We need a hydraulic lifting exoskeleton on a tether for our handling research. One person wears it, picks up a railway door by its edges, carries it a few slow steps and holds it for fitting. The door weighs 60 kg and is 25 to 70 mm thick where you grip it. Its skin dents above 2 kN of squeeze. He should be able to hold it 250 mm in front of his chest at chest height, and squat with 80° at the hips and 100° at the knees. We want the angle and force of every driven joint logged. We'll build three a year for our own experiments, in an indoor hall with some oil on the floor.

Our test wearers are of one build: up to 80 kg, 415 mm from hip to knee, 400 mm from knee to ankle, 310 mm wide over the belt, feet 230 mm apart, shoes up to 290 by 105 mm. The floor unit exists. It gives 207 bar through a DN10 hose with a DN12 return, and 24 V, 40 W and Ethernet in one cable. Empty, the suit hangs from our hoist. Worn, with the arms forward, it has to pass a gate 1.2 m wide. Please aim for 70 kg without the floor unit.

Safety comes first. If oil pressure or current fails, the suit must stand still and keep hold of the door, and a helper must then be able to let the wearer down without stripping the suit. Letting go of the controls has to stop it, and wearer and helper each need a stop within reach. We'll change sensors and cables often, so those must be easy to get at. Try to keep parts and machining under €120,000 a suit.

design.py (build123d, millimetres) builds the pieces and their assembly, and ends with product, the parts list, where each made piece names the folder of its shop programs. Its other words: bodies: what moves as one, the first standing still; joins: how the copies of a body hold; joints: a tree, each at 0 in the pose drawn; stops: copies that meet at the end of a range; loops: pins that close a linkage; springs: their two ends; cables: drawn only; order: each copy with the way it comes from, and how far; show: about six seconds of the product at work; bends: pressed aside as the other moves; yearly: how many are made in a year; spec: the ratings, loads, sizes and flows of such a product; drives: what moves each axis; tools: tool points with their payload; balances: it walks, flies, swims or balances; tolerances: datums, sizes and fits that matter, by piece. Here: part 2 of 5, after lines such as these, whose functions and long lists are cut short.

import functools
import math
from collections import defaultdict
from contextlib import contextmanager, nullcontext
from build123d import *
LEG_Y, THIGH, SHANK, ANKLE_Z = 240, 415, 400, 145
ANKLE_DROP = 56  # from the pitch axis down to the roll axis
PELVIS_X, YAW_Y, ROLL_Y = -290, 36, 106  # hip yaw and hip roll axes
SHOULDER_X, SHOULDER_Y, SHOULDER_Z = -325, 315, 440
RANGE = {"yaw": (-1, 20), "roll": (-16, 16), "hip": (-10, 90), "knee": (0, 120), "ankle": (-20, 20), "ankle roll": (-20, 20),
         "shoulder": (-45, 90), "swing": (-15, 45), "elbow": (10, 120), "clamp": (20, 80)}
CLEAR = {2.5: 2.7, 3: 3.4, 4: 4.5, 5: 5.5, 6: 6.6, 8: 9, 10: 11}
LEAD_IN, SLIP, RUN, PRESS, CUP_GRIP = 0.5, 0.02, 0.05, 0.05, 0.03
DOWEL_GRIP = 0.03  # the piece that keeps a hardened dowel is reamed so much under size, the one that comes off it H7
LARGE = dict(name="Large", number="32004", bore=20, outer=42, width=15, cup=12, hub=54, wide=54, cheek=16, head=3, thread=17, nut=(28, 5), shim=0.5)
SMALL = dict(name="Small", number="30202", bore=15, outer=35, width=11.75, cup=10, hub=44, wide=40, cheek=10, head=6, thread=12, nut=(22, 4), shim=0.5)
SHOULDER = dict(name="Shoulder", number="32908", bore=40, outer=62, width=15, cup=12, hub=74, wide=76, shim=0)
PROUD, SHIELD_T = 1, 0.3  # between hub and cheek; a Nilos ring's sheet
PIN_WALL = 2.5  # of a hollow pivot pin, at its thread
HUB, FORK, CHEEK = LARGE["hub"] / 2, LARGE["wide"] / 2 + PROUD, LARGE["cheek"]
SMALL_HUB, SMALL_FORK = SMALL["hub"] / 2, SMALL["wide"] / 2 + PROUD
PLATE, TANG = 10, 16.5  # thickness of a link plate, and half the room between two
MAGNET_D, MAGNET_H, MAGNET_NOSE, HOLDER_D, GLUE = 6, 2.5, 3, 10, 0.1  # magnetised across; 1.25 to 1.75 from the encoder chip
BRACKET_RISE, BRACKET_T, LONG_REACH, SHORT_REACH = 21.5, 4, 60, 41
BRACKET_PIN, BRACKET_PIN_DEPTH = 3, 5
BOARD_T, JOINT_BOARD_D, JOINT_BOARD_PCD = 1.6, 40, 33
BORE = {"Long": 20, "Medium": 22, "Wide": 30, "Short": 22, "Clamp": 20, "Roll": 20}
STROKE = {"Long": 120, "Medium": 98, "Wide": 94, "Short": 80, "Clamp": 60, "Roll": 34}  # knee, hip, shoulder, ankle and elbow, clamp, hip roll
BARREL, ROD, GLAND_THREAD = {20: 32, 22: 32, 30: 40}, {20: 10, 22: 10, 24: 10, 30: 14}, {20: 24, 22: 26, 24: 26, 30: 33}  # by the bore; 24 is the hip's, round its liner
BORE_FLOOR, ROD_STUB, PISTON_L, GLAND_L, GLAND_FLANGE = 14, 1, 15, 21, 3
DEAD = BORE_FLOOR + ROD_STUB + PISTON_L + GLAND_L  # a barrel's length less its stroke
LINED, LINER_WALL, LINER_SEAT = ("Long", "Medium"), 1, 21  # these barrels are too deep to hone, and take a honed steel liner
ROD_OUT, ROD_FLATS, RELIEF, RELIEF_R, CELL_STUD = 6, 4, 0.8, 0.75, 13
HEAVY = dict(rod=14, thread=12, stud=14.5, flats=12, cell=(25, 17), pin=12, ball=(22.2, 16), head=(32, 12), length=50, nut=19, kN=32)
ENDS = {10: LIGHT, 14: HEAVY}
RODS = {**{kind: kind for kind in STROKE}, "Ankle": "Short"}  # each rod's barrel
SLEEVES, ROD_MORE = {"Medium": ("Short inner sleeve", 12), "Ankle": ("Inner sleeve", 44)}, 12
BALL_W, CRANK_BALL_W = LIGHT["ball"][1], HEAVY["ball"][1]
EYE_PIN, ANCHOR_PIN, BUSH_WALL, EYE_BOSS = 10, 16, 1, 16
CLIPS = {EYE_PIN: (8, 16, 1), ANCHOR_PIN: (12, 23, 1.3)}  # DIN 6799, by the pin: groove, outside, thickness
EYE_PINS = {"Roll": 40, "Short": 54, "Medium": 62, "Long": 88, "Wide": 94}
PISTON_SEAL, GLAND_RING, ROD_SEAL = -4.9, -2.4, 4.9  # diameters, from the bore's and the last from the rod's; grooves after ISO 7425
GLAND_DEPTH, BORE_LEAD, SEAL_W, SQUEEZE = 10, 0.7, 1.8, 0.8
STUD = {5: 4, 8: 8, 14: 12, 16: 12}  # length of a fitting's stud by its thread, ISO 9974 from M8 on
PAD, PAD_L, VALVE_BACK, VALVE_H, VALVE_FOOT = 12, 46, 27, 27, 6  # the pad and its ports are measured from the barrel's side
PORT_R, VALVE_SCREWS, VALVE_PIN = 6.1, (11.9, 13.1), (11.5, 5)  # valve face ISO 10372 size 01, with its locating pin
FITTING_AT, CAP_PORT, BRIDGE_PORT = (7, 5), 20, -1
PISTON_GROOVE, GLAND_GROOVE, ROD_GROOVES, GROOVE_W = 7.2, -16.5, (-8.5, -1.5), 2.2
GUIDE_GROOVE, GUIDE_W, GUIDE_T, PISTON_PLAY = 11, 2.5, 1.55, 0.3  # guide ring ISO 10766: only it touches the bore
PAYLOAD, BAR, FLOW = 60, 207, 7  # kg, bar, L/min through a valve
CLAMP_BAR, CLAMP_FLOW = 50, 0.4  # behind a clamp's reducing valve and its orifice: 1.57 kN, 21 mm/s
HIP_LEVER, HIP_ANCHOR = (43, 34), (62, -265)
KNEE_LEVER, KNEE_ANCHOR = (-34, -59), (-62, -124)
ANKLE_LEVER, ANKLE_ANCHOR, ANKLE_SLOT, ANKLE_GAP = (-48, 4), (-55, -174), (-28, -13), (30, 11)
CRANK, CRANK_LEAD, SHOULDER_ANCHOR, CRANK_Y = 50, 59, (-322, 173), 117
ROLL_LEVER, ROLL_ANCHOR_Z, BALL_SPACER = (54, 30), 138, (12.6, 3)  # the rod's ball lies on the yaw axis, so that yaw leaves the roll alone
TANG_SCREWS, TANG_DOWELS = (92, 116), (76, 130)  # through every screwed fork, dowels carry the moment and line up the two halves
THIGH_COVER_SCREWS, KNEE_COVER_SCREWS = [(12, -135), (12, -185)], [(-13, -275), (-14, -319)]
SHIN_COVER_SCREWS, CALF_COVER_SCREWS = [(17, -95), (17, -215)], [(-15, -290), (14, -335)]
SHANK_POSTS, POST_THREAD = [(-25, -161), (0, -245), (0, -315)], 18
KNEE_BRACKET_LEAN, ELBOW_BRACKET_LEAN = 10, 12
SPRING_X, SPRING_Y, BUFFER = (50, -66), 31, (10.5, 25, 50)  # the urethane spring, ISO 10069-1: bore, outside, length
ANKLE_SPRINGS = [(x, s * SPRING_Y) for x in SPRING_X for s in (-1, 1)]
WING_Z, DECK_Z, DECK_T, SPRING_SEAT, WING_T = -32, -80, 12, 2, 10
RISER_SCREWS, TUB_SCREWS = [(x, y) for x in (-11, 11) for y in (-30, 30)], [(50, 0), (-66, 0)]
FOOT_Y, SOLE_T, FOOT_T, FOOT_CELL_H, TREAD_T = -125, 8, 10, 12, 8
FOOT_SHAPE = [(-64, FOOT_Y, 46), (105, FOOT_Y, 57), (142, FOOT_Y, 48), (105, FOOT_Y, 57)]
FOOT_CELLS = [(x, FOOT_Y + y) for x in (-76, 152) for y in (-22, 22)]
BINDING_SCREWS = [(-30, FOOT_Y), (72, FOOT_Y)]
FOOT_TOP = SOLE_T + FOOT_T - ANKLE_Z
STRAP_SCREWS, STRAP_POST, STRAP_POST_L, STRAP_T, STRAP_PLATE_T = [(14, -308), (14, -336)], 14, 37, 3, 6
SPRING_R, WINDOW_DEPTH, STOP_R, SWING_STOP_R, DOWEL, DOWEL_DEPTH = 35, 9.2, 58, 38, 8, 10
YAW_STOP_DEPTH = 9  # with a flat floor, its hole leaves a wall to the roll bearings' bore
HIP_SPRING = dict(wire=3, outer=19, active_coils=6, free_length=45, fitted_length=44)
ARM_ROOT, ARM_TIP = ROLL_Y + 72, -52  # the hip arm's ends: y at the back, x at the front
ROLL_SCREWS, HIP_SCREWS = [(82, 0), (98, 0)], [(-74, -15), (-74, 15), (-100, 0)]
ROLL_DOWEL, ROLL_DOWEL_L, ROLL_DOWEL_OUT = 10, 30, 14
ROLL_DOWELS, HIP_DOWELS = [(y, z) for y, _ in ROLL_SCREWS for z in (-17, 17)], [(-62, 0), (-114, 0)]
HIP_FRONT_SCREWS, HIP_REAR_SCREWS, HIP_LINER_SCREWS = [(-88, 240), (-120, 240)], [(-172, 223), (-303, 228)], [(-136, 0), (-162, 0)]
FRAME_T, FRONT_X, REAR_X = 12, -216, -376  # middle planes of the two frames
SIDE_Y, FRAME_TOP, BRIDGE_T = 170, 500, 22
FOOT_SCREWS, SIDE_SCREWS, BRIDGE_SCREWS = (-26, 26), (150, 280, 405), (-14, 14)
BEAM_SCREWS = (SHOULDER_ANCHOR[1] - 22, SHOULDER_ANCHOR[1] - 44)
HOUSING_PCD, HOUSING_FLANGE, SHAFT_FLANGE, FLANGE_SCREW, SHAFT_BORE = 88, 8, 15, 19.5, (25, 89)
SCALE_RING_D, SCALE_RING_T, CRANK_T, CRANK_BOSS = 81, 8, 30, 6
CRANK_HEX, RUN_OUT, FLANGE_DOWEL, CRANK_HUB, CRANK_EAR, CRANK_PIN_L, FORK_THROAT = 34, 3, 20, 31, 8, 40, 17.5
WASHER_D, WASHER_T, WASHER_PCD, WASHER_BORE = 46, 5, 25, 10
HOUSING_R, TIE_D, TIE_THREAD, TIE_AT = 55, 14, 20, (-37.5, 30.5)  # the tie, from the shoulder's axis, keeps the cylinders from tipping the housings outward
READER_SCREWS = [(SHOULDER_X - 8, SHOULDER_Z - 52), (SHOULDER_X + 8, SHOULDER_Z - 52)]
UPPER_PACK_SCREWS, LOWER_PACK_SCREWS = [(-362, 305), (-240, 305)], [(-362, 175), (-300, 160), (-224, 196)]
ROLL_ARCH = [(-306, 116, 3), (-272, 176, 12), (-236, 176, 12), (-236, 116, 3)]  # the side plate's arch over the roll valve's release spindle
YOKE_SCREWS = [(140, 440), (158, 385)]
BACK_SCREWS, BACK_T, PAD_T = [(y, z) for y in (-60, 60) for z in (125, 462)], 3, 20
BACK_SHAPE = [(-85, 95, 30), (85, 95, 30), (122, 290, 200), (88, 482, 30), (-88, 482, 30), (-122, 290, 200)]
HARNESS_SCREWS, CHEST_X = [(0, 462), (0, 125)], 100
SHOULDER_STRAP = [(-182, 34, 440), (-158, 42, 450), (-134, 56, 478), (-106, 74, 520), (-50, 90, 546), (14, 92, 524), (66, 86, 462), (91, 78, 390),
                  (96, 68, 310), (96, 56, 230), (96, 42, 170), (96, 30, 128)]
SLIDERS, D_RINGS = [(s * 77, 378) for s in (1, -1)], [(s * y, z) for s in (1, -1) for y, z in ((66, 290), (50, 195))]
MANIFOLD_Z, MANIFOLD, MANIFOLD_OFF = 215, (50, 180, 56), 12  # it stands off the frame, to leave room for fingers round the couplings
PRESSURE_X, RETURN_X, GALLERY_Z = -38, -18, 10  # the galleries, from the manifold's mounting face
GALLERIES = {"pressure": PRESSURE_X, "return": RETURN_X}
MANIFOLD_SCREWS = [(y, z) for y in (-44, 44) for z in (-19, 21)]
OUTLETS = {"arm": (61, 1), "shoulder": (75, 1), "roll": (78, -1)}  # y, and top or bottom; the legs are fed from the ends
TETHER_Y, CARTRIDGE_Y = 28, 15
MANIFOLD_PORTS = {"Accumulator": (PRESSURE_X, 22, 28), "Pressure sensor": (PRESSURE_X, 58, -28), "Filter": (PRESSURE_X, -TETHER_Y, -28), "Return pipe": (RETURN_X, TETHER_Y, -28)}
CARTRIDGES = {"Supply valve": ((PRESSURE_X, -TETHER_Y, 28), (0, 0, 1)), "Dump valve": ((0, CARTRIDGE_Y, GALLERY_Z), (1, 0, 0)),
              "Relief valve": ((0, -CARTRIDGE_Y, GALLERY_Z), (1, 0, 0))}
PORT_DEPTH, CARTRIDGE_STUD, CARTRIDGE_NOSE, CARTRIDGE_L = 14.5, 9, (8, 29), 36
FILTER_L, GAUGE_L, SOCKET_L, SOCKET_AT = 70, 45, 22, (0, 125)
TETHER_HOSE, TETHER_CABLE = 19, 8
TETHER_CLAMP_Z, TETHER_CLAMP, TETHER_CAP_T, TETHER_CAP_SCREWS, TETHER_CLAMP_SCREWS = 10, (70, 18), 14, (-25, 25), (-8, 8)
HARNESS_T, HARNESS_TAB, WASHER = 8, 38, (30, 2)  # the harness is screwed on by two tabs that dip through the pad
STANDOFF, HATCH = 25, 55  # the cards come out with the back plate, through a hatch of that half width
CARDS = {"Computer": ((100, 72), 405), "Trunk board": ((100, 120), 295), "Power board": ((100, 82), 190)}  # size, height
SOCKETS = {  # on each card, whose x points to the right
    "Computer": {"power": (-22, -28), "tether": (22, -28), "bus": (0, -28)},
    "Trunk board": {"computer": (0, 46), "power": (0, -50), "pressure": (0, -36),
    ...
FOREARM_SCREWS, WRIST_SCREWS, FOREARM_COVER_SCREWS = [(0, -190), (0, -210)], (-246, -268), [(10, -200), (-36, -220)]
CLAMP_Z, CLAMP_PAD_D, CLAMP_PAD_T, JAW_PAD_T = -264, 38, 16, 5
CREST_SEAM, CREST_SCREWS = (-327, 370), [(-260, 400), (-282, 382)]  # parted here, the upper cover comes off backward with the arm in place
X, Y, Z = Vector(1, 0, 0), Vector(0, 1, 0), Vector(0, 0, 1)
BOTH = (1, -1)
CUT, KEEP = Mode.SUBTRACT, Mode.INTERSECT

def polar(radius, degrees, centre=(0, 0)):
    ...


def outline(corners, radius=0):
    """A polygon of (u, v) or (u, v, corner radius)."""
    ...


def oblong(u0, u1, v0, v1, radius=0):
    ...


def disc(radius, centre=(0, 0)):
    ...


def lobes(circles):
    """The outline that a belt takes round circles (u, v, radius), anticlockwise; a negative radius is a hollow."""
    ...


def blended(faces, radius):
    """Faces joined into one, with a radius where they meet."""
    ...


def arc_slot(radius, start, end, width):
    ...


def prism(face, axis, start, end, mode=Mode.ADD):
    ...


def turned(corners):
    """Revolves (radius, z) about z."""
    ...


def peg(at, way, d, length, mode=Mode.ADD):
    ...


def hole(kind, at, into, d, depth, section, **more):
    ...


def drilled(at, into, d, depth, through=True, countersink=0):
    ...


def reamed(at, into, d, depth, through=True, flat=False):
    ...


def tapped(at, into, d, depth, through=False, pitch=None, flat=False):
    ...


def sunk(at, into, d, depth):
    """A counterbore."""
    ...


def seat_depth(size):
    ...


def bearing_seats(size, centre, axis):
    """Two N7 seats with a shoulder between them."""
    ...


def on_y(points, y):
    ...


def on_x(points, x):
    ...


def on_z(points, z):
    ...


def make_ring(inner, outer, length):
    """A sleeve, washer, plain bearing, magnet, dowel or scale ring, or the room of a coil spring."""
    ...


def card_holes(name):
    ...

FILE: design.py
def make_card(name):
    w, h = CARDS[name][0]
    with BuildPart() as card:
        prism(oblong(-w / 2, w / 2, -h / 2, h / 2), "z", 0, BOARD_T)
        for x, y in card_holes(name):
            peg((x, y, 0), Z, 3.2, BOARD_T, CUT)
    return card.part


def make_computer():
    with BuildPart() as computer:
        add(make_card("Computer"))
        prism(oblong(-30, 30, -18, 28), "z", BOARD_T, 6)
        with Locations((0, 5, 11)), GridLocations(8, 0, 8, 1):
            Box(2, 46, 10)
        with Locations(*on_z(SOCKETS["Computer"].values(), BOARD_T + 6.5)):
            Box(16, 16, 13)
    return computer.part


def band(face, inside, axis, start, end):
    prism(face - inside, axis, start, end)


def make_binding():
    """A shoe binding: base, toe and instep straps with their ratchets, heel strap."""
    with BuildPart() as binding:
        prism(oblong(-70, 140, -57, 57, 16), "z", 0, 3)
        for x0, x1, high in ((92, 124, 56), (18, 52, 84)):
            arch = lambda t: outline([(t - 56, 1), (56 - t, 1), (54 - t, high - t, 40 - t), (t - 54, high - t, 40 - t)])
            band(arch(0), arch(2.5), "x", x0, x1)
            prism(oblong(x0 + 5, x1 - 5, -13, 13, 3), "z", high - 1.5, high + 8)
        for s in BOTH:
            prism(outline([(-52, 1), (16, 1), (-22, 52, 6), (-48, 52, 6)]), "y", s * 53, s * 56.5)
            prism(outline([(54, 1), (90, 1), (72, 34, 8)]), "y", s * 53, s * 56.5)
        heel = lambda t: outline([(-30, t - 56), (-30, 56 - t), (t - 102, 56 - t, 44 - t), (t - 102, t - 56, 44 - t)])
        band(heel(0), heel(2.5), "z", 25, 50)
        for x, _ in BINDING_SCREWS:
            peg((x, 0, 0), Z, CLEAR[5], 3, CUT)
    return binding.part


def make_thigh_strap():
    with BuildPart() as strap:
        cuff = lambda t: outline([(-68 + t, -t, 52 - t), (-68 + t, t - 132, 62 - t), (68 - t, t - 132, 62 - t), (68 - t, -t, 52 - t)])
        band(cuff(0), cuff(STRAP_T), "z", -28, 28)
        prism(oblong(66, 75, -84, -44, 3), "z", -22, 22)  # buckle
        for s in BOTH:
            peg((0, 0, s * (STRAP_SCREWS[0][1] - STRAP_SCREWS[1][1]) / 2), -Y, CLEAR[6], STRAP_T, CUT)
    return strap.part


def make_d_ring():
    with BuildPart() as ring:
        shape = lambda t: outline([(t - 24, 20 - t, 6 - t), (t - 24, t - 22, 23 - t), (24 - t, t - 22, 23 - t), (24 - t, 20 - t, 6 - t)])
        band(shape(0), shape(5), "x", 0, 4)
        prism(oblong(-21, 21, 6, 10), "x", 0, 4)
    return ring.part


def make_slider():
    with BuildPart() as slider:
        shape = lambda t: oblong(t - 28, 28 - t, t - 8, 20 - t, 6 - t)
        band(shape(0), shape(4), "x", 0, 4)
    return slider.part


def make_harness_plate():
    """It holds the top of the harness against the pad."""
    with BuildPart() as plate:
        prism(outline([(-17, -12), (17, -12), (30, 8), (30, 22), (-30, 22), (-30, 8)], 4), "z", 0, BACK_T)
        drilled((0, 0, BACK_T), -Z, CLEAR[6], BACK_T)
    return plate.part


def tab(y, z, more):
    half = HARNESS_TAB / 2 + more
    return oblong(y - half, y + half, z - half, z + half, 5 + more)


def make_harness_washer():
    with BuildPart() as washer:
        prism(oblong(-WASHER[0] / 2, WASHER[0] / 2, -WASHER[0] / 2, WASHER[0] / 2, 2) - disc(CLEAR[6] / 2), "z", 0, WASHER[1])
    return washer.part


def make_harness():
    """Two padded shoulder straps, a chest strap and a waist belt, as they lie on the wearer."""
    back, path = FRONT_X + FRAME_T / 2 + BACK_T + PAD_T, [Vector(p) for p in SHOULDER_STRAP]
    ways = [path[min(k + 1, len(path) - 1)] - path[max(k - 1, 0)] for k in range(len(path))]
    strap = Solid.make_loft([(Plane(p, x_dir=Y, z_dir=(w.X, 0, w.Z)) * oblong(-27, 27, -3, 3)).outer_wire() for p, w in zip(path, ways)])
    waist = lambda t: oblong(back + t, CHEST_X - t, t - 156, 156 - t, 105 - t)
    (_, top), (_, belt) = HARNESS_SCREWS
    with BuildPart() as harness:
        prism(outline([(-66, top + 22), (-66, top - 34), (0, top - 60), (66, top - 34), (66, top + 22)], 10), "x", back, back + HARNESS_T)
        band(waist(0), waist(HARNESS_T), "z", belt - 25, belt + 25)
        add([strap, strap.mirror(Plane.XZ)])
        prism(oblong(-70, 70, 346, 371), "x", CHEST_X - 8, CHEST_X - 2)
        for y, z in SLIDERS + D_RINGS:
            prism(oblong(y - 22, y + 22, z - 2, z + 22), "x", CHEST_X - 12, CHEST_X + 2)
        for s in BOTH:  # oval pads
            prism(oblong(s * 71 - 30, s * 71 + 30, 315, 349, 16), "x", CHEST_X - 5, CHEST_X + 2)
        for y, z in HARNESS_SCREWS:
            prism(tab(y, z, 0), "x", back - PAD_T, back)
            prism(tab(y, z, -STRAP_T), "x", back - PAD_T + STRAP_T, back + HARNESS_T + 9, CUT)
            peg((back - PAD_T, y, z), X, CLEAR[6], STRAP_T, CUT)
    return harness.part


# ---------------------------------------------------------------- Cylinders

def barrel_sizes(kind):
    """Bore, length and half width."""
    return BORE[kind], STROKE[kind] + DEAD, TANG if kind == "Clamp" else BARREL[BORE[kind]] / 2


def gland_bore(kind):
    return BORE[kind] + 2 * LINER_WALL * (kind in LINED)


def liner_length(kind):
    return STROKE[kind] + DEAD - LINER_SEAT - GLAND_L - 1


def make_liner(kind):
    bore, r, top = BORE[kind] / 2, (gland_bore(kind) + CUP_GRIP) / 2, liner_length(kind)
    with BuildPart() as liner:
        turned([(bore, 0), (r - 0.3, 0), (r, 1.5), (r, top), (bore + BORE_LEAD, top), (bore, top - 1.5)])
    return liner.part


def eye_pin_d(kind):
    return ANCHOR_PIN if kind == "Wide" else EYE_PIN


def rating(kind):
    bore, (bar, flow) = BORE[kind], (CLAMP_BAR, CLAMP_FLOW) if kind == "Clamp" else (BAR, FLOW)
    push, pull = math.pi / 4 * bore ** 2, math.pi / 4 * (bore ** 2 - ROD[bore] ** 2)
    return dict(rated=int(pull * bar / 10), peak=int(push * bar / 10), speed=int(flow * 1e6 / 60 / push))


def make_barrel(kind):
    """Eye at the origin, rod along z, valve pad toward y. Short barrels have their eye, and clamp barrels their two screw holes, across the pad."""
    bore, length, half = barrel_sizes(kind)
    r, valve, depth = gland_bore(kind) / 2, length - VALVE_BACK, length - (LINER_SEAT if kind in LINED else BORE_FLOOR)
    body, bored = BARREL[bore] / 2, bore > 25
    pad, bush = body + PAD, eye_pin_d(kind) + 2 * BUSH_WALL
    with BuildPart() as barrel:
        if kind in ("Short", "Clamp"):
            tail = (-body, body) if kind == "Short" else (CLAMP_Z - WRIST_SCREWS[0] - 10, 3)
            prism(outline([(-body, *tail), (body, *tail), (body, length - PAD_L, 9), (pad, length - PAD_L), (pad, length), (-body, length)]), "x", -half, half)
            if kind == "Short":
                reamed((half, 0, 0), -X, bush, 2 * half)
            for z in WRIST_SCREWS if kind == "Clamp" else ():
                drilled((half, 0, CLAMP_Z - z), -X, CLEAR[8], 2 * half)
        else:
            prism(outline([(-body, -body, body), (body, -body, body), (body, length), (-body, length)]), "y", -body, body)
            prism(oblong(-body, body, length - PAD_L, length), "y", body, pad)
            reamed((0, body, 0), -Y, bush, 2 * body)
        hole("ream" if kind in LINED else "hone", (0, 0, length), -Z, 2 * r, depth - 1, [(0, 0), (r, 0), (r, depth - 1), (r - 0.1, depth - 1), (r - 0.1, depth), (0, depth)],
             through=False, pilot=2 * r - 0.2, drill_depth=depth, flat=True)
        if kind in LINED:
            sunk((0, 0, length), -Z, bore, length - BORE_FLOOR)
        tapped((0, 0, length), -Z, GLAND_THREAD[gland_bore(kind)], GLAND_DEPTH, pitch=1, flat=bored)
        if bored:  # the seals' lead-in; elsewhere the tap drill's point leaves one
            mouth = length - GLAND_DEPTH - 2
            revolve(Plane.XZ * outline([(0, mouth - BORE_LEAD), (r, mouth - BORE_LEAD), (r + BORE_LEAD, mouth), (0, mouth)]), Axis.Z, mode=CUT)
        for s in BOTH:  # pressure and return
            tapped((s * FITTING_AT[0], body + FITTING_AT[1], length), -Z, 8, STUD[8] + 1.5, pitch=1)
            drilled((s * FITTING_AT[0], body + FITTING_AT[1], length), -Z, 3, VALVE_BACK + 1.5, through=False)
            drilled((s * PORT_R, pad, valve), -Y, 2.5, PAD - FITTING_AT[1] + 0.3, through=False)
            for t in BOTH:
                tapped((s * VALVE_SCREWS[0], pad, valve + t * VALVE_SCREWS[1]), -Y, 3, 7)
        drilled((VALVE_PIN[0], pad, valve - VALVE_PIN[1]), -Y, 2, 2, through=False)
        drilled((0, pad, valve + PORT_R), -Y, 2.5, pad - r + 1, through=False)  # to the rod's side, beside the gland's nose
        drilled((0, pad, valve - PORT_R), -Y, 2.5, PAD - BRIDGE_PORT + 0.3, through=False)  # to the bridge pipe
        for y, z, reach in ((body + BRIDGE_PORT, valve - PORT_R, half + 1.5), (0, CAP_PORT, half - r + 1)):
            tapped((half, y, z), -X, 5, 5.3)
            drilled((half, y, z), -X, 3, reach, through=False)
    return barrel.part


def rod_length(kind):
    return STROKE[RODS[kind]] + PISTON_L + GLAND_L + ROD_OUT + ROD_MORE * (kind in SLEEVES)


def make_rod(kind):
    end, top = ENDS[ROD[BORE[RODS[kind]]]], rod_length(kind)
    r, thread, neck, tip = (end["rod"] - RUN) / 2, end["thread"] / 2, end["thread"] / 2 - RELIEF, top + end["stud"]
    with BuildPart() as rod:
        turned([(0, -ROD_STUB), (neck, -ROD_STUB), (thread, RELIEF - ROD_STUB), (thread, PISTON_L - 2), (neck, PISTON_L - 2, RELIEF_R), (neck, PISTON_L, RELIEF_R),
                (r - 0.3, PISTON_L), (r, PISTON_L + 0.3), (r, top - 0.7), (r - 0.3, top),
                (neck, top, RELIEF_R), (neck, top + 2, RELIEF_R), (thread, top + 2), (thread, tip - RELIEF), (neck, tip), (0, tip)])
        for s in BOTH:  # spanner flats, which stay outside the wiper
            prism(oblong(-r, r, top - 1 - ROD_FLATS, top - 1), "x", s * end["flats"] / 2, s * end["rod"], CUT)
    return rod.part


def make_piston(bore):
    r, nose, thread = (bore - PISTON_PLAY) / 2, bore / 2 - 1.2, ENDS[ROD[bore]]["thread"] / 2
    grooves = [(u, v) for floor, z, wide in (((bore + PISTON_SEAL) / 2, PISTON_GROOVE, GROOVE_W), (bore / 2 - GUIDE_T, GUIDE_GROOVE, GUIDE_W))
               for u, v in ((r, z), (floor, z), (floor, z + wide), (r, z + wide))]
    with BuildPart() as piston:
        turned([(thread, 0), (nose, 0), (nose, 5), (r, 6), *grooves, (r, PISTON_L - LEAD_IN), (r - LEAD_IN, PISTON_L), (thread, PISTON_L)])
        for s in BOTH:  # for a pin spanner
            drilled((s * (nose + thread) / 2, 0, 0), Z, 2.5, 3, through=False)
    return piston.part


def make_guide_ring(bore):
    return make_ring(bore - 2 * GUIDE_T, bore - RUN, GUIDE_W - RUN)


def make_gland(bore):
    r, thread, ring, rim = (bore - RUN) / 2, GLAND_THREAD[bore] / 2, (bore + GLAND_RING) / 2, GLAND_THREAD[bore] / 2 + 2
    rod, seal = ROD[bore] / 2, (ROD[bore] + ROD_SEAL) / 2
    grooves = [(u, v) for z in ROD_GROOVES[::-1] for u, v in ((rod, z + GROOVE_W), (seal, z + GROOVE_W), (seal, z), (rod, z))]
    with BuildPart() as gland:
        turned([(rod, -GLAND_L), (r - 2.5, -GLAND_L), (r - 2.5, 2.5 - GLAND_L), (r - LEAD_IN, 2.5 - GLAND_L), (r, 3 - GLAND_L), (r, GLAND_GROOVE), (ring, GLAND_GROOVE),
                (ring, GLAND_GROOVE + GROOVE_W), (r, GLAND_GROOVE + GROOVE_W), (r, -8), (thread - 0.7, -8), (thread, -7.3), (thread, -2), (thread - 0.8, -2),
                (thread - 0.8, 0), (rim, 0), (rim, GLAND_FLANGE - LEAD_IN), (rim - LEAD_IN, GLAND_FLANGE), (rod, GLAND_FLANGE), *grooves])
        for s in BOTH:  # for a pin spanner
            drilled((s * (rim - 3.5), 0, GLAND_FLANGE), -Z, 2.5, 1.5, through=False)
    return gland.part


def make_eye_pin(kind):
    d, grip = eye_pin_d(kind), EYE_PINS[kind]
    (groove, _, clip), r, head, end = CLIPS[d], d / 2 - SLIP, d / 2 + 2.5, -grip - 4
    with BuildPart() as pin:
        turned([(0, end), (r - 0.8, end), (r, end + 0.8), (r, -grip - clip - 0.1), (groove / 2, -grip - clip - 0.1), (groove / 2, -grip - 0.05), (r, -grip - 0.05), (r, 0),
                (head, 0), (head, 2), (head - LEAD_IN, 2.5), (0, 2.5)])
    return pin.part


def make_eye_boss(length, seat):
    """Pressed into a cheek, it carries an eye pin up to the eye."""
    r, spigot, length = EYE_PIN / 2, (EYE_BOSS + PRESS) / 2, length - RUN
    with BuildPart() as boss:
        turned([(r, -seat), (spigot - LEAD_IN, -seat), (spigot, 1 - seat), (spigot, 0), (12, 0), (12, 2), (7.5, length), (r, length)])
    return boss.part


# ---------------------------------------------------------------- Pivots

def span(size):
    """Over both cheeks."""
    return size["wide"] + 2 * (PROUD + size["cheek"])


def make_pivot_pin(size):
    r, neck, thread, head, grip = (size["bore"] - SLIP) / 2, (size["bore"] + PRESS) / 2, size["thread"] / 2, size["head"], span(size)
    end, bore, rim, seat = -grip - size["nut"][1] - 1.5, size["thread"] / 2 - PIN_WALL, size["bore"] / 2 + 4.5, (HOLDER_D + GLUE) / 2
    with BuildPart() as pin:
        turned([(0, -8 + 0.6 * bore), (bore, -8), (bore, end), (thread - 0.7, end), (thread, end + 0.7), (thread, 1 - grip), (thread - 0.7, 1 - grip), (thread - 0.7, 3 - grip),
                (r - LEAD_IN, 3 - grip), (r, 4 - grip), (r, -size["cheek"]), (neck, 1 - size["cheek"]), (neck, 0),
                (rim, 0), (rim, head - LEAD_IN), (rim - LEAD_IN, head), (seat, head), (seat, head - MAGNET_H), (0, head - MAGNET_H)])
    return pin.part


def make_magnet_holder():
    """It keeps the magnet away from the steel pin, which would short its field."""
    r, seat, floor = HOLDER_D / 2, (MAGNET_D + GLUE) / 2, MAGNET_NOSE - MAGNET_H
    with BuildPart() as holder:
        turned([(0, -MAGNET_H), (r - LEAD_IN, -MAGNET_H), (r, LEAD_IN - MAGNET_H), (r, MAGNET_NOSE - LEAD_IN), (r - LEAD_IN, MAGNET_NOSE), (seat, MAGNET_NOSE), (seat, floor), (0, floor)])
    return holder.part


def bracket_screws(reach, angle=0, centre=(0, 0)):
    return [polar(reach + step, angle, centre) for step in (-4, 4)]


def bracket_pins(reach, angle=0, centre=(0, 0)):
    return [polar(5.5, angle + turn, polar(reach, angle, centre)) for turn in (-90, 90)]


def bracket_seat(on, face, into, *place):
    """Screw and dowel holes for a board bracket."""
    for at in on(bracket_screws(SHORT_REACH, *place), face):
        tapped(at, into, 3, 11)
    for at in on(bracket_pins(SHORT_REACH, *place), face):
        reamed(at, into, BRACKET_PIN, BRACKET_PIN_DEPTH, through=False)


def board_screws():
    return [polar(JOINT_BOARD_PCD / 2, a) for a in (0, 120, 240)]


def make_board_bracket(reach):
    """It stands on the hub's link and holds the joint board over the magnet in the pin."""
    top = BRACKET_RISE + BRACKET_T
    with BuildPart() as bracket:
        prism(lobes([(0, 0, 23), (reach + 5, -6, 3), (reach + 5, 6, 3)]), "z", BRACKET_RISE, top)
        prism(oblong(reach - 8, reach + 8, -9, 9, 3), "z", 0, BRACKET_RISE)
        drilled((0, 0, top), -Z, 22, BRACKET_T)
        for x, y in bracket_screws(reach):
            drilled((x, y, top), -Z, CLEAR[3], top)
        for x, y in bracket_pins(reach):
            reamed((x, y, 0), Z, BRACKET_PIN + SLIP, BRACKET_PIN_DEPTH + 1, through=False)
        for x, y in board_screws():
            tapped((x, y, top), -Z, 2.5, BRACKET_T, through=True)
    return bracket.part


def make_joint_board():
    with BuildPart() as board:
        prism(disc(JOINT_BOARD_D / 2), "z", 0, BOARD_T)
        for x, y in board_screws():
            peg((x, y, 0), Z, CLEAR[2.5], BOARD_T, CUT)
    return board.part


def make_spring(spring):
    return make_ring(spring["outer"] - 2 * spring["wire"], spring["outer"], spring["fitted_length"])


def spring_window():
    """The pocket of a centring spring that lies along v, SPRING_R from the axis, its corners relieved for the cutter."""
    half, wide = HIP_SPRING["fitted_length"] / 2, HIP_SPRING["outer"] / 2 + 0.5
    ends = [oblong(SPRING_R - wide - 3.2, SPRING_R + wide + 3.2, v, v + 6.6, 3.2) for v in (-half, half - 6.6)]
    return oblong(SPRING_R - wide, SPRING_R + wide, 1 - half, half - 1).fuse(*ends).clean().faces()[0]


def stop_slot(radius, start, end):
    """A dowel meets its ends at those angles."""
    play = math.degrees(0.2 / radius)
    return arc_slot(radius, start + play, end - play, DOWEL + 0.4)


def plate_holes(axis, thickness, ream=(), clear=(), tap=()):
    """Through holes, as (size, points), in a plate that lies across the axis, about its middle plane."""
    on, into = {"x": (on_x, -X), "y": (on_y, -Y)}[axis]
    for sizes, cut in ((ream, reamed), (clear, lambda at, way, d, t: drilled(at, way, CLEAR[d], t)), (tap, functools.partial(tapped, through=True))):
        for d, points in sizes:
            for at in on(points, thickness / 2):
                cut(at, into, d, thickness)


# ---------------------------------------------------------------- Legs

def make_link_head():
    with BuildPart() as head:
        prism(blended([disc(HUB), oblong(-16, 16, -TANG_DOWELS[-1] - 10, 0, 10)], 20), "y", -TANG, TANG)
        prism(disc(HUB), "y", -HUB, HUB)
        bearing_seats(LARGE, (0, 0, 0), Y)
        prism(oblong(-8.5, 8.5, -66, -32, 8.2), "y", -TANG, TANG, CUT)
        plate_holes("y", 2 * TANG, ream=[(DOWEL - DOWEL_GRIP, [(0, -z) for z in TANG_DOWELS])], tap=[(8, [(0, -z) for z in TANG_SCREWS])])
    return head.part


def on_tangs(steps):
    return [(0, -z) for z in steps] + [(0, z - THIGH) for z in steps]


def make_thigh_plate():
    with BuildPart() as plate:
        prism(lobes([(12, -56, 10), (-12, -56, 10), (-40, -92, -18), (*KNEE_ANCHOR, 13), (-38, -155, -16), (-12, 56 - THIGH, 10), (12, 56 - THIGH, 10),
                     (52, -318, -30), (*HIP_ANCHOR, 13), (38, -236, -16)]), "y", -PLATE / 2, PLATE / 2)
        for z0, z1 in ((-176, -144), (-262, -196)):
            prism(oblong(-9, 9, z0, z1, 8), "y", -PLATE, PLATE, CUT)
        plate_holes("y", PLATE, ream=[(EYE_PIN, [HIP_ANCHOR, KNEE_ANCHOR]), (DOWEL, on_tangs(TANG_DOWELS))], clear=[(8, on_tangs(TANG_SCREWS))],
                    tap=[(6, STRAP_SCREWS), (4, THIGH_COVER_SCREWS + KNEE_COVER_SCREWS)])
        for bracket in ((LONG_REACH, -90), (LONG_REACH, 90 - KNEE_BRACKET_LEAN, (0, -THIGH))):
            plate_holes("y", PLATE, ream=[(BRACKET_PIN, bracket_pins(*bracket))], tap=[(3, bracket_screws(*bracket))])
    return plate.part


def make_shank_plate():
    with BuildPart() as plate:
        prism(lobes([(0, 0, HUB), (*KNEE_LEVER, 15), (-44, -105, -20), (-44, -135, -20), (*ANKLE_ANCHOR, 15), (-64, -240, -40), (0, -SHANK, HUB)]), "y", -CHEEK / 2, CHEEK / 2)
        for z0, z1 in ((-100, -40), (-226, -140), (-372, -345)):
            prism(oblong(-13, 9, z0, z1, 10), "y", -CHEEK, CHEEK, CUT)
        prism(oblong(-7, 15, -300, -260, 10), "y", -CHEEK, CHEEK, CUT)
        plate_holes("y", CHEEK, ream=[(LARGE["bore"], [(0, 0), (0, -SHANK)]), (EYE_BOSS, [KNEE_LEVER, ANKLE_ANCHOR])], clear=[(8, SHANK_POSTS)],
                    tap=[(4, SHIN_COVER_SCREWS + CALF_COVER_SCREWS)])
    return plate.part


def make_shank_post():
    with BuildPart() as post:
        half = [(3.4, FORK - POST_THREAD), (4, FORK - POST_THREAD), (4, FORK), (12 - LEAD_IN, FORK), (12, FORK - LEAD_IN)]
        turned(half + [(r, -z) for r, z in half[::-1]])
    return post.part


def make_ankle_cross():
    (front, rear), wing = SPRING_X, (BUFFER[1] + 1) / 2
    tilt = math.radians(RANGE["ankle roll"][1])
    stop = (DECK_Z + ANKLE_DROP + HUB * math.sin(tilt)) / math.cos(tilt)  # this edge meets the base at the end of the roll
    keel = [(7, -ANKLE_DROP - SMALL_HUB), (HUB, stop - ANKLE_DROP), (HUB, WING_Z)]
    with BuildPart() as cross:
        prism(outline([(rear - wing, WING_Z), (front + wing, WING_Z), (front + wing, WING_Z + WING_T), (54, 8, 4), (0, HUB + 2, HUB), (-61, 18, 12), (rear - wing, WING_Z + WING_T)]),
              "y", -HUB, HUB)
        for x in (front, rear):
            prism(oblong(x - wing, x + wing, WING_Z, WING_Z + WING_T), "y", -SPRING_Y - wing, SPRING_Y + wing)
        prism(outline(keel + [(-y, z) for y, z in keel[::-1]]), "x", -SMALL["wide"] / 2, SMALL["wide"] / 2)
        prism(oblong(-100, ANKLE_SLOT[0], -BALL_W / 2 - RUN, BALL_W / 2 + RUN, 6.5), "z", ANKLE_SLOT[1], HUB, CUT)
        prism(oblong(ANKLE_GAP[0], 100, -ANKLE_GAP[1], ANKLE_GAP[1], 6.5), "z", WING_Z + WING_T, HUB, CUT)  # between the two front posts
        bearing_seats(LARGE, (0, 0, 0), Y)
        bearing_seats(SMALL, (0, 0, -ANKLE_DROP), X)
        reamed((ANKLE_LEVER[0], HUB, ANKLE_LEVER[1]), -Y, EYE_PIN, 2 * HUB)
        for x, y in ANKLE_SPRINGS:
            tapped((x, y, WING_Z), Z, 6, WING_T, through=True)
        for s in BOTH:
            bracket_seat(on_y, s * HUB, Y * -s)
    return cross.part


def make_ankle_base():
    with BuildPart() as base:
        prism(oblong(-80, 64, -45, 45, 10), "z", DECK_Z - DECK_T, DECK_Z)
        for s in BOTH:
            prism(outline([(-SMALL_HUB, DECK_Z), (SMALL_HUB, DECK_Z), (SMALL_HUB, SMALL_HUB - ANKLE_DROP, SMALL_HUB), (-SMALL_HUB, SMALL_HUB - ANKLE_DROP, SMALL_HUB)]),
                  "x", s * SMALL_FORK, s * span(SMALL) / 2)
        reamed((span(SMALL) / 2, 0, -ANKLE_DROP), -X, SMALL["bore"], span(SMALL))
        for x, y in ANKLE_SPRINGS:
            sunk((x, y, DECK_Z), -Z, BUFFER[1] + 1, SPRING_SEAT)
        for d, points in ((6, RISER_SCREWS + ANKLE_SPRINGS), (4, TUB_SCREWS)):
            for x, y in points:
                tapped((x, y, DECK_Z), -Z, d, DECK_T, through=True)
    return base.part


def make_foot_riser():
    with BuildPart() as riser:
        prism(oblong(-20, 20, -39, 39, 8) - oblong(-11, 11, -20, 20, 9), "z", FOOT_TOP, DECK_Z - DECK_T)
        for x, y in RISER_SCREWS:
            drilled((x, y, DECK_Z - DECK_T), -Z, CLEAR[6], DECK_Z - DECK_T - FOOT_TOP)
    return riser.part


def foot_outline(s):
    face = blended([lobes(FOOT_SHAPE), oblong(-42, 42, FOOT_Y, 44, 16)], 20)
    return face if s > 0 else face.mirror(Plane.XZ)


def make_foot_plate(s):
    with BuildPart() as plate:
        prism(foot_outline(s), "z", 0, FOOT_T)
        for x0, x1 in ((-50, -14), (50, 116)):
            prism(oblong(x0, x1, s * FOOT_Y - 24, s * FOOT_Y + 24, 14), "z", 0, FOOT_T, CUT)
        for x, y in RISER_SCREWS:
            drilled((x, y, 0), Z, CLEAR[6], FOOT_T, countersink=13.5)
        for x, y in FOOT_CELLS:
            tapped((x, s * y, FOOT_T), -Z, 6, FOOT_T, through=True)
    return plate.part


def make_sole():
    with BuildPart() as sole:
        prism(foot_outline(1), "z", -SOLE_T / 2, SOLE_T / 2)
    return sole.part


def make_tread_plate():
    with BuildPart() as plate:
        prism(lobes([(x, 0, r) for x, _, r in FOOT_SHAPE]), "z", 0, TREAD_T)
        for x0, x1 in ((-18, 60), (84, 134)):
            prism(oblong(x0, x1, -24, 24, 14), "z", 0, TREAD_T, CUT)
        for x, y in FOOT_CELLS:
            drilled((x, y - FOOT_Y, TREAD_T), -Z, CLEAR[5], TREAD_T, countersink=11.25)
        for x, _ in BINDING_SCREWS:
            tapped((x, 0, TREAD_T), -Z, 5, TREAD_T, through=True)
    return plate.part


def make_strap_plate():
    """It clamps the thigh strap on two posts that stand on the thigh plate."""
    step = (STRAP_SCREWS[0][1] - STRAP_SCREWS[1][1]) / 2
    with BuildPart() as plate:
        prism(oblong(-12, 12, -step - 12, step + 12, 8), "z", 0, STRAP_PLATE_T)
        for s in BOTH:
            drilled((0, s * step, STRAP_PLATE_T), -Z, CLEAR[6], STRAP_PLATE_T, countersink=13.5)
    return plate.part


# ---------------------------------------------------------------- Hips

def make_pelvis_plate():
    front, rear = FRONT_X - FRAME_T / 2 - PELVIS_X, REAR_X + FRAME_T / 2 - PELVIS_X
    with BuildPart() as plate:
        prism(blended([oblong(rear, front, -40, 40, 2), oblong(-32, 32, -YAW_Y - 66, YAW_Y + 66, 14)], 12), "z", 0, CHEEK)
        for s in BOTH:
            outward = Pos(0, s * YAW_Y) * Rot(0, 0, 90 * s)
            prism(outward * spring_window(), "z", 0, WINDOW_DEPTH, CUT)
            prism(outward * stop_slot(STOP_R, *sorted(s * end for end in RANGE["yaw"])), "z", 0, CHEEK, CUT)
            reamed((0, s * YAW_Y, 0), Z, LARGE["bore"], CHEEK)
        for y in FOOT_SCREWS:
            tapped((front, y, CHEEK / 2), -X, 8, 21)
            tapped((rear, y, CHEEK / 2), X, 8, 21)
    return plate.part


def make_yaw_block():
    """The yaw axis is z; the roll axis crosses further out."""
    roll = ROLL_Y - YAW_Y
    with BuildPart() as block:
        prism(outline([(-HUB, -HUB, HUB), (HUB, -HUB, HUB), (HUB, roll), (-HUB, roll)]), "z", -HUB, HUB)
        prism(outline([(roll, -HUB), (roll + HUB, -HUB, HUB), (roll + HUB, HUB, HUB), (roll, HUB)]), "x", -HUB, HUB)
        bearing_seats(LARGE, (0, 0, 0), Z)
        bearing_seats(LARGE, (0, roll, 0), X)
        for s in BOTH:
            prism(Rot(0, 0, 90) * spring_window(), "z", s * HUB, s * (HUB - WINDOW_DEPTH), CUT)
            bracket_seat(on_x, s * HUB, X * -s, 180, (roll, 0))
        reamed((0, STOP_R, HUB), -Z, DOWEL - DOWEL_GRIP, YAW_STOP_DEPTH, through=False, flat=True)
    return block.part


def make_roll_cheek():
    with BuildPart() as cheek:
        prism(lobes([(0, 0, HUB), (104, 4 - HUB, 4), (104, HUB - 4, 4), (80, HUB + 11, -11), (*ROLL_LEVER, 14)]), "x", -CHEEK / 2, CHEEK / 2)
        prism(oblong(22, 66, -14, 8, 10), "x", -CHEEK, CHEEK, CUT)
        plate_holes("x", CHEEK, ream=[(LARGE["bore"], [(0, 0)]), (EYE_BOSS, [ROLL_LEVER]), (ROLL_DOWEL + SLIP, ROLL_DOWELS)], clear=[(8, ROLL_SCREWS)])
    return cheek.part

def make_hip_arm():
    with BuildPart() as arm:
        prism(outline([(PELVIS_X - FORK, ARM_ROOT), (PELVIS_X + FORK, ARM_ROOT), (PELVIS_X + FORK, 224, 11), (-200, 224, 30), (-176, LEG_Y - FORK, 20), (ARM_TIP, LEG_Y - FORK),
                       (ARM_TIP, LEG_Y + FORK), (PELVIS_X - FORK, LEG_Y + FORK, 54)]), "z", -HUB, HUB)
        for s in BOTH:
            prism(oblong(-262, -128, 232, 261, 11), "z", s * 4, s * HUB, CUT)
            for y, z in ROLL_SCREWS:
                tapped((PELVIS_X + s * FORK, ROLL_Y + y, z), X * -s, 8, 17)
            for at in on_y(HIP_SCREWS, LEG_Y + s * FORK):
                tapped(at, Y * -s, 8, 17)
            for x, y in HIP_FRONT_SCREWS + HIP_REAR_SCREWS:
                tapped((x, y, s * HUB), Z * -s, 4, 11)
        for y, z in ROLL_DOWELS:
            reamed((PELVIS_X - FORK, ROLL_Y + y, z), X, ROLL_DOWEL - DOWEL_GRIP, 2 * FORK)
        for at in on_y(HIP_DOWELS, LEG_Y + FORK):
            reamed(at, -Y, DOWEL - DOWEL_GRIP, 2 * FORK)
        for at in on_y(HIP_LINER_SCREWS, LEG_Y - FORK):
            tapped(at, Y, 4, 11)
    return arm.part


def make_hip_cheek():
    with BuildPart() as cheek:
        prism(lobes([(-116, 8 - HUB, 8), (0, 0, HUB), (*HIP_LEVER, 14), (-116, HUB - 8, 8)]), "y", -CHEEK / 2, CHEEK / 2)
        plate_holes("y", CHEEK, ream=[(LARGE["bore"], [(0, 0)]), (EYE_BOSS, [HIP_LEVER]), (DOWEL, HIP_DOWELS)], clear=[(8, HIP_SCREWS)])
    return cheek.part


# ---------------------------------------------------------------- Torso

def frame_screws():
    """Into the pelvis plates and the bridge."""
    return [(y, s * (FORK + CHEEK / 2)) for y in FOOT_SCREWS for s in BOTH] + [(y, FRAME_TOP - BRIDGE_T / 2) for y in BRIDGE_SCREWS]


def frame_blank(out, neck, *windows):
    half = [(40, -FORK - CHEEK, 3), (40, neck, 24), (SIDE_Y, 125, 10), (SIDE_Y, 420, 10), (105, FRAME_TOP, 20)]
    prism(outline(half + [(-y, z, r) for y, z, r in half[::-1]]), "x", -FRAME_T / 2, FRAME_T / 2)
    windows += tuple(oblong(y, y + 82, z0, z1, 16) for y in (-151, 69) for z0, z1 in ((136, 269), (286, 418)))
    for face in windows:
        prism(face, "x", -FRAME_T, FRAME_T, CUT)
    for at in on_x(frame_screws(), out * FRAME_T / 2):
        drilled(at, X * -out, CLEAR[8], FRAME_T, countersink=18)
    for s in BOTH:
        for z in SIDE_SCREWS:
            tapped((0, s * SIDE_Y, z), Y * -s, 6, 13)


def card_screws(name):
    return [(y, CARDS[name][1] + z) for y, z in card_holes(name)]


def make_front_frame():
    with BuildPart() as frame:
        frame_blank(1, 88, oblong(-HATCH, HATCH, 145, 446, 9),  # the roll valves swing under its wings
                    *(outline([(s * 71, 434), (s * 130, 434), (s * 98, 482), (s * 71, 482)], 9) for s in BOTH))
        plate_holes("x", FRAME_T, tap=[(6, HARNESS_SCREWS), (5, BACK_SCREWS), (4, [(s * y, z) for y, z in YOKE_SCREWS for s in BOTH])])
    return frame.part


def make_rear_frame():
    with BuildPart() as frame:
        frame_blank(-1, 66, oblong(-33, 33, 145, 256, 16), oblong(-HATCH, HATCH, 272, 462, 16),
                    *(outline([(s * 69, 434), (s * 140, 434), (s * 100, 482), (s * 69, 482)], 9) for s in BOTH))
        plate_holes("x", FRAME_T, tap=[(6, [(y, MANIFOLD_Z + z) for y, z in MANIFOLD_SCREWS] + [(y, TETHER_CLAMP_Z) for y in TETHER_CLAMP_SCREWS])])
        tapped((FRAME_T / 2, *SOCKET_AT), -X, 16, FRAME_T, through=True, pitch=1.5)
    return frame.part


def housing_screws(centre=(0, 0)):
    return [polar(HOUSING_PCD / 2, 60 * k, centre) for k in range(6)]


def tie_screw(up=1):
    """The like hole below the axis passes the arm's lead."""
    return SHOULDER_X + TIE_AT[0], SHOULDER_Z + up * TIE_AT[1]


def side_screws():
    return [(x, z) for x in (FRONT_X, REAR_X) for z in SIDE_SCREWS]


def make_side_plate():
    axis, rear, front, r = (SHOULDER_X, SHOULDER_Z), REAR_X - FRAME_T / 2, FRONT_X + FRAME_T / 2, HOUSING_R
    with BuildPart() as plate:
        prism(outline([(rear, 116, 3), *ROLL_ARCH, (front, 116, 3), (front, 416, 3), (SHOULDER_X + r, 416, 9), (SHOULDER_X + r, SHOULDER_Z + r, r),
                       (SHOULDER_X - r, SHOULDER_Z + r, r), (SHOULDER_X - r, 430, 20), (rear, 416, 10)]), "y", -PLATE / 2, PLATE / 2)
        prism(disc(SHOULDER["hub"] / 2, axis), "y", -PLATE, PLATE, CUT)
        prism(outline([(-354, 200), (-248, 212), (-248, 370), (-354, 370)], 20), "y", -PLATE, PLATE, CUT)  # a hand reaches the cards' plugs through it
        plate_holes("y", PLATE, ream=[(ANCHOR_PIN, [SHOULDER_ANCHOR])],
                    clear=[(6, side_screws()), (8, [tie_screw(), tie_screw(-1), *((SHOULDER_ANCHOR[0], z) for z in BEAM_SCREWS)])],
                    tap=[(6, housing_screws(axis)), (4, CREST_SCREWS + UPPER_PACK_SCREWS + LOWER_PACK_SCREWS), (3, READER_SCREWS)])
    return plate.part


def make_bridge():
    with BuildPart() as bridge:
        prism(oblong(REAR_X + FRAME_T / 2, FRONT_X - FRAME_T / 2, -24, 24, 2), "z", -BRIDGE_T, 0)
        for x in (-342, -278):
            prism(oblong(x, x + 30, -12, 12, 9), "z", -BRIDGE_T, 0, CUT)
        tapped((PELVIS_X, 0, 0), -Z, 12, BRIDGE_T, through=True)  # hoist eye DIN 580 M12
        for y in BRIDGE_SCREWS:
            tapped((REAR_X + FRAME_T / 2, y, -BRIDGE_T / 2), X, 8, 21)
            tapped((FRONT_X - FRAME_T / 2, y, -BRIDGE_T / 2), -X, 8, 21)
    return bridge.part


def roll_line():
    """From a roll cylinder's ball toward its eye, and along its ball's pin."""
    along = Vector(0, ROLL_Y + ROLL_LEVER[0] - YAW_Y, ROLL_LEVER[1] - ROLL_ANCHOR_Z).normalized()
    return along, X.cross(along)


def make_anchor_beam():
    """It carries the eyes of both shoulder cylinders, on the y axis, and in front the forks of both roll cylinders."""
    gap, lug, (along, pin), grip = SMALL_FORK, SMALL_FORK + PLATE, roll_line(), EYE_PINS["Roll"] / 2
    ball, slot = Vector(PELVIS_X - SHOULDER_ANCHOR[0], YAW_Y, ROLL_ANCHOR_Z - SHOULDER_ANCHOR[1]), BALL_W / 2 + BALL_SPACER[1] + RUN
    half = [(SIDE_Y, -57, 0), (SIDE_Y, 17, 0), (CRANK_Y + gap, 17, 0), (CRANK_Y + gap, -27, 6.5), (CRANK_Y - gap, -27, 6.5), (CRANK_Y - gap, 17, 0), (CRANK_Y - lug, 17, 0),
            (CRANK_Y - lug, -24, 9), (57, -24, 9), (31, -2, 4)]
    fork = [(*tuple(ball + along * u + pin * v)[1:], r) for u, v, r in ((-16, -grip, 8), (12, -grip, 4), (12, -slot, 1), (-16, -slot, 6.5), (-16, slot, 6.5), (12, slot, 1),
                                                                        (12, grip, 4), (-22, grip, 6.5))]
    with BuildPart() as beam:
        for side, start, end in ((half, -13, 13), (fork, 13, ball.X + 12)):
            prism(outline(side + [(-y, z, r) for y, z, r in side[::-1]]), "x", start, end)
        for s in BOTH:
            reamed((0, s * SIDE_Y, 0), Y * -s, ANCHOR_PIN, SIDE_Y - CRANK_Y + lug)
            at = ball + pin * grip
            reamed((at.X, s * at.Y, at.Z), Vector(0, -s * pin.Y, -pin.Z), EYE_PIN, 2 * grip)
            for z in BEAM_SCREWS:
                tapped((0, s * SIDE_Y, z - SHOULDER_ANCHOR[1]), Y * -s, 8, 18)
    return beam.part


def outlets(x, s):
    """The hose ports of one gallery on one side: limb, place, and the way out."""
    _, wide, high = MANIFOLD
    return [("leg", Vector(x, s * wide / 2, GALLERY_Z), Y * s), *((limb, Vector(x, s * y, up * high / 2), Z * up) for limb, (y, up) in OUTLETS.items())]


def make_manifold():
    """Two galleries run through it, pressure and return; x = 0 looks toward the rear frame."""
    deep, wide, high = MANIFOLD
    with BuildPart() as block:
        prism(oblong(-deep, 0, -wide / 2, wide / 2, 2), "z", -high / 2, high / 2)
        for limb, at, out in (port for x in GALLERIES.values() for s in BOTH for port in outlets(x, s)):
            drilled(at, -out, *((7, wide / 2 + 0.5) if limb == "leg" else (4, abs(at.Z - GALLERY_Z))), through=False)
            tapped(at, -out, 8, STUD[8] + 1.5, pitch=1)
        for name, at in MANIFOLD_PORTS.items():
            into = Z * -math.copysign(1, at[2])
            tapped(at, into, 14, PORT_DEPTH, pitch=1.5)
            if name != "Accumulator":
                drilled(at, into, 6, abs(at[2] - GALLERY_Z), through=False)
        for name, (at, out) in CARTRIDGES.items():  # the nearer gallery flows round the nose
            tapped(at, -Vector(out), 14, CARTRIDGE_STUD + 3, pitch=1.5)
            drilled(at, -Vector(out), 12.5, 4 - RETURN_X, through=False)
            reamed(at, -Vector(out), CARTRIDGE_NOSE[0], CARTRIDGE_NOSE[1] + 1, through=False)
            if name != "Supply valve":
                drilled(at, -X, 6, -PRESSURE_X, through=False)
        for at in on_x(MANIFOLD_SCREWS, 0):
            drilled(at, -X, CLEAR[6], deep)
    return block.part


def tether_grooves():
    """From the middle of the tether clamp, on its left: x and radius of the seats of hose and cable."""
    step = (RETURN_X - PRESSURE_X) / 2
    return (step, TETHER_HOSE / 2), (-step, TETHER_CABLE / 2)


def tether_reach():
    """From the rear frame to the middle of the tether clamp."""
    return MANIFOLD_OFF - (RETURN_X + PRESSURE_X) / 2


def make_tether_clamp():
    """With a cap on each side, it takes the tether's pull off the couplings and the socket."""
    (length, high), front = TETHER_CLAMP, tether_reach()
    with BuildPart() as clamp:
        prism(oblong(front - length, front, -TETHER_Y, TETHER_Y, 1), "z", -high / 2, high / 2)
        for s in BOTH:
            for x, r in tether_grooves():
                prism(disc(r, (s * x, s * TETHER_Y)), "z", -high, high, CUT)
            for x in TETHER_CAP_SCREWS:
                tapped((x, s * TETHER_Y, 0), Y * -s, 5, 12.5)
        for y in TETHER_CLAMP_SCREWS:
            drilled((front - length, y, 0), X, CLEAR[6], length)
    return clamp.part


def make_tether_cap():
    high, half = TETHER_CLAMP[1], TETHER_CLAMP[0] - tether_reach()
    with BuildPart() as cap:
        prism(oblong(-half, half, 0, TETHER_CAP_T, 1), "z", -high / 2, high / 2)
        for x, r in tether_grooves():  # less than half round, so that it squeezes
            prism(disc(r, (x, -LEAD_IN)), "z", -high, high, CUT)
        for x in TETHER_CAP_SCREWS:
            drilled((x, TETHER_CAP_T, 0), -Y, CLEAR[5], TETHER_CAP_T)
    return cap.part


def make_back_plate():
    with BuildPart() as plate:
        prism(outline(BACK_SHAPE), "z", 0, BACK_T)
        for x, y in BACK_SCREWS:
            drilled((x, y, BACK_T), -Z, CLEAR[5], BACK_T)
        for x, y in HARNESS_SCREWS:
            drilled((x, y, BACK_T), -Z, CLEAR[6], BACK_T)
        for x, y in (at for name in CARDS for at in card_screws(name)):
            drilled((x, y, BACK_T), -Z, CLEAR[3], BACK_T, countersink=6.9)
    return plate.part


def make_back_pad():
    with BuildPart() as pad:
        prism(outline(BACK_SHAPE), "z", 0, PAD_T)
        for x, y in BACK_SCREWS:
            peg((x, y, 0), Z, 16, PAD_T, CUT)
        for (x, y), more in zip(HARNESS_SCREWS, (6, 1)):
            prism(tab(x, y, more), "z", 0, PAD_T, CUT)
    return pad.part


# ---------------------------------------------------------------- Arms

def make_shoulder_housing():
    r, seat, wide, deep = (SHOULDER["hub"] - RUN) / 2, (SHOULDER["outer"] - CUP_GRIP) / 2, SHOULDER["wide"], seat_depth(SHOULDER)
    with BuildPart() as housing:
        turned([(seat - 3, deep), (seat, deep), (seat, LEAD_IN), (seat + LEAD_IN, 0), (r - LEAD_IN, 0), (r, LEAD_IN), (r, PLATE), (HOUSING_R, PLATE), (HOUSING_R, PLATE + HOUSING_FLANGE),
                (r, PLATE + HOUSING_FLANGE), (r, wide - LEAD_IN), (r - LEAD_IN, wide), (seat + LEAD_IN, wide), (seat, wide - LEAD_IN), (seat, wide - deep), (seat - 3, wide - deep)])
        for x, y in housing_screws():
            drilled((x, y, PLATE), Z, CLEAR[6], HOUSING_FLANGE)
        for s in BOTH:  # for the tie's screw and for the arm's lead
            drilled((TIE_AT[0], s * TIE_AT[1], PLATE), Z, CLEAR[8], HOUSING_FLANGE)
    return housing.part


def make_shoulder_tie():
    with BuildPart() as tie:
        half = [(0, SIDE_Y - 26), (3.4, SIDE_Y - 24), (3.4, SIDE_Y - TIE_THREAD), (4, SIDE_Y - TIE_THREAD), (4, SIDE_Y), (TIE_D / 2, SIDE_Y)]
        turned(half + [(r, -z) for r, z in half[::-1]])
    return tie.part


def flange_screws():
    return [(u * FLANGE_SCREW, v * FLANGE_SCREW) for u in BOTH for v in BOTH]


def washer_screws():
    return [polar(WASHER_PCD / 2, 120 * k) for k in range(3)]


def make_shoulder_shaft():
    r, seat, rim = (SHOULDER["bore"] - SLIP) / 2, -SHOULDER["wide"] - 2 * PROUD - SCALE_RING_T, SHOULDER["hub"] / 2
    end, flat = seat - CRANK_T + WASHER_T + 1, (CRANK_HEX + PRESS) / 2
    with BuildPart() as shaft:
        turned([(0, end), (r - 3.5, end), (r, end + 1), (r, 0), (rim, 0), (rim, SHAFT_FLANGE), (0, SHAFT_FLANGE)])
        cutter = prism(outline([(flat, end - 1), (rim, end - 1), (rim, seat + RUN_OUT), (flat, seat + RUN_OUT, RUN_OUT)]), "x", -r, r, Mode.PRIVATE)
        with PolarLocations(0, 6):
            add(cutter, mode=CUT)
        drilled((0, 0, SHAFT_FLANGE), -Z, *SHAFT_BORE, through=False)
        drilled((0, 0, end), Z, WASHER_BORE, SHAFT_FLANGE - SHAFT_BORE[1] - end, through=False)
        for x, y in washer_screws():
            tapped((x, y, end), Z, 6, 13)
        for s in BOTH:
            reamed((0, s * FLANGE_DOWEL, SHAFT_FLANGE), -Z, DOWEL + SLIP, DOWEL_DEPTH + 0.5, through=False)
        for x, y in flange_screws():
            drilled((x, y, SHAFT_FLANGE), -Z, CLEAR[8], SHAFT_FLANGE)
            sunk((x, y, 0), Z, 14, 9)
    return shaft.part


def crank_hexagon(s):
    return [polar(CRANK_HEX / math.sqrt(3), 30 + 60 * k - s * CRANK_LEAD) for k in range(6)]


def make_crank(s):
    """A fork, so that its pin is held on both sides of the rod end."""
    seat, floor = CRANK_T - WASHER_T - 0.5, CRANK_T + CRANK_BOSS - RUN
    top, fork = CRANK_T + CRANK_BOSS + CRANK_BALL_W + CRANK_EAR, [(CRANK, 0, 14), (CRANK - 8, s * 27, 7), (24, s * 27, 7)][::s]
    with BuildPart() as crank:
        prism(lobes([(0, 0, CRANK_HUB), *fork]), "z", 0, CRANK_T)
        prism(lobes(fork), "z", CRANK_T, top)
        prism(oblong(0, 2 * CRANK, s * -20, s * FORK_THROAT), "z", floor, floor + CRANK_BALL_W + 2 * RUN, CUT)
        prism(disc(WASHER_D / 2 + 0.5), "z", seat, CRANK_T, CUT)
        sunk((0, 0, seat), -Z, CRANK_HEX - 0.2, seat + 1)
        prism(outline(crank_hexagon(s)), "z", 0, seat, CUT)
        reamed((CRANK, 0, top), -Z, HEAVY["pin"], CRANK_PIN_L + 1, through=False)
        tapped((CRANK, 0, 0), Z, 10, top - CRANK_PIN_L, through=True)
    return crank.part


def make_crank_washer():
    r, bore = WASHER_D / 2, WASHER_BORE / 2
    with BuildPart() as washer:
        turned([(bore, 0), (r - LEAD_IN, 0), (r, LEAD_IN), (r, WASHER_T), (bore, WASHER_T)])
        for x, y in washer_screws():
            drilled((x, y, WASHER_T), -Z, CLEAR[6], WASHER_T, countersink=13.5)
    return washer.part
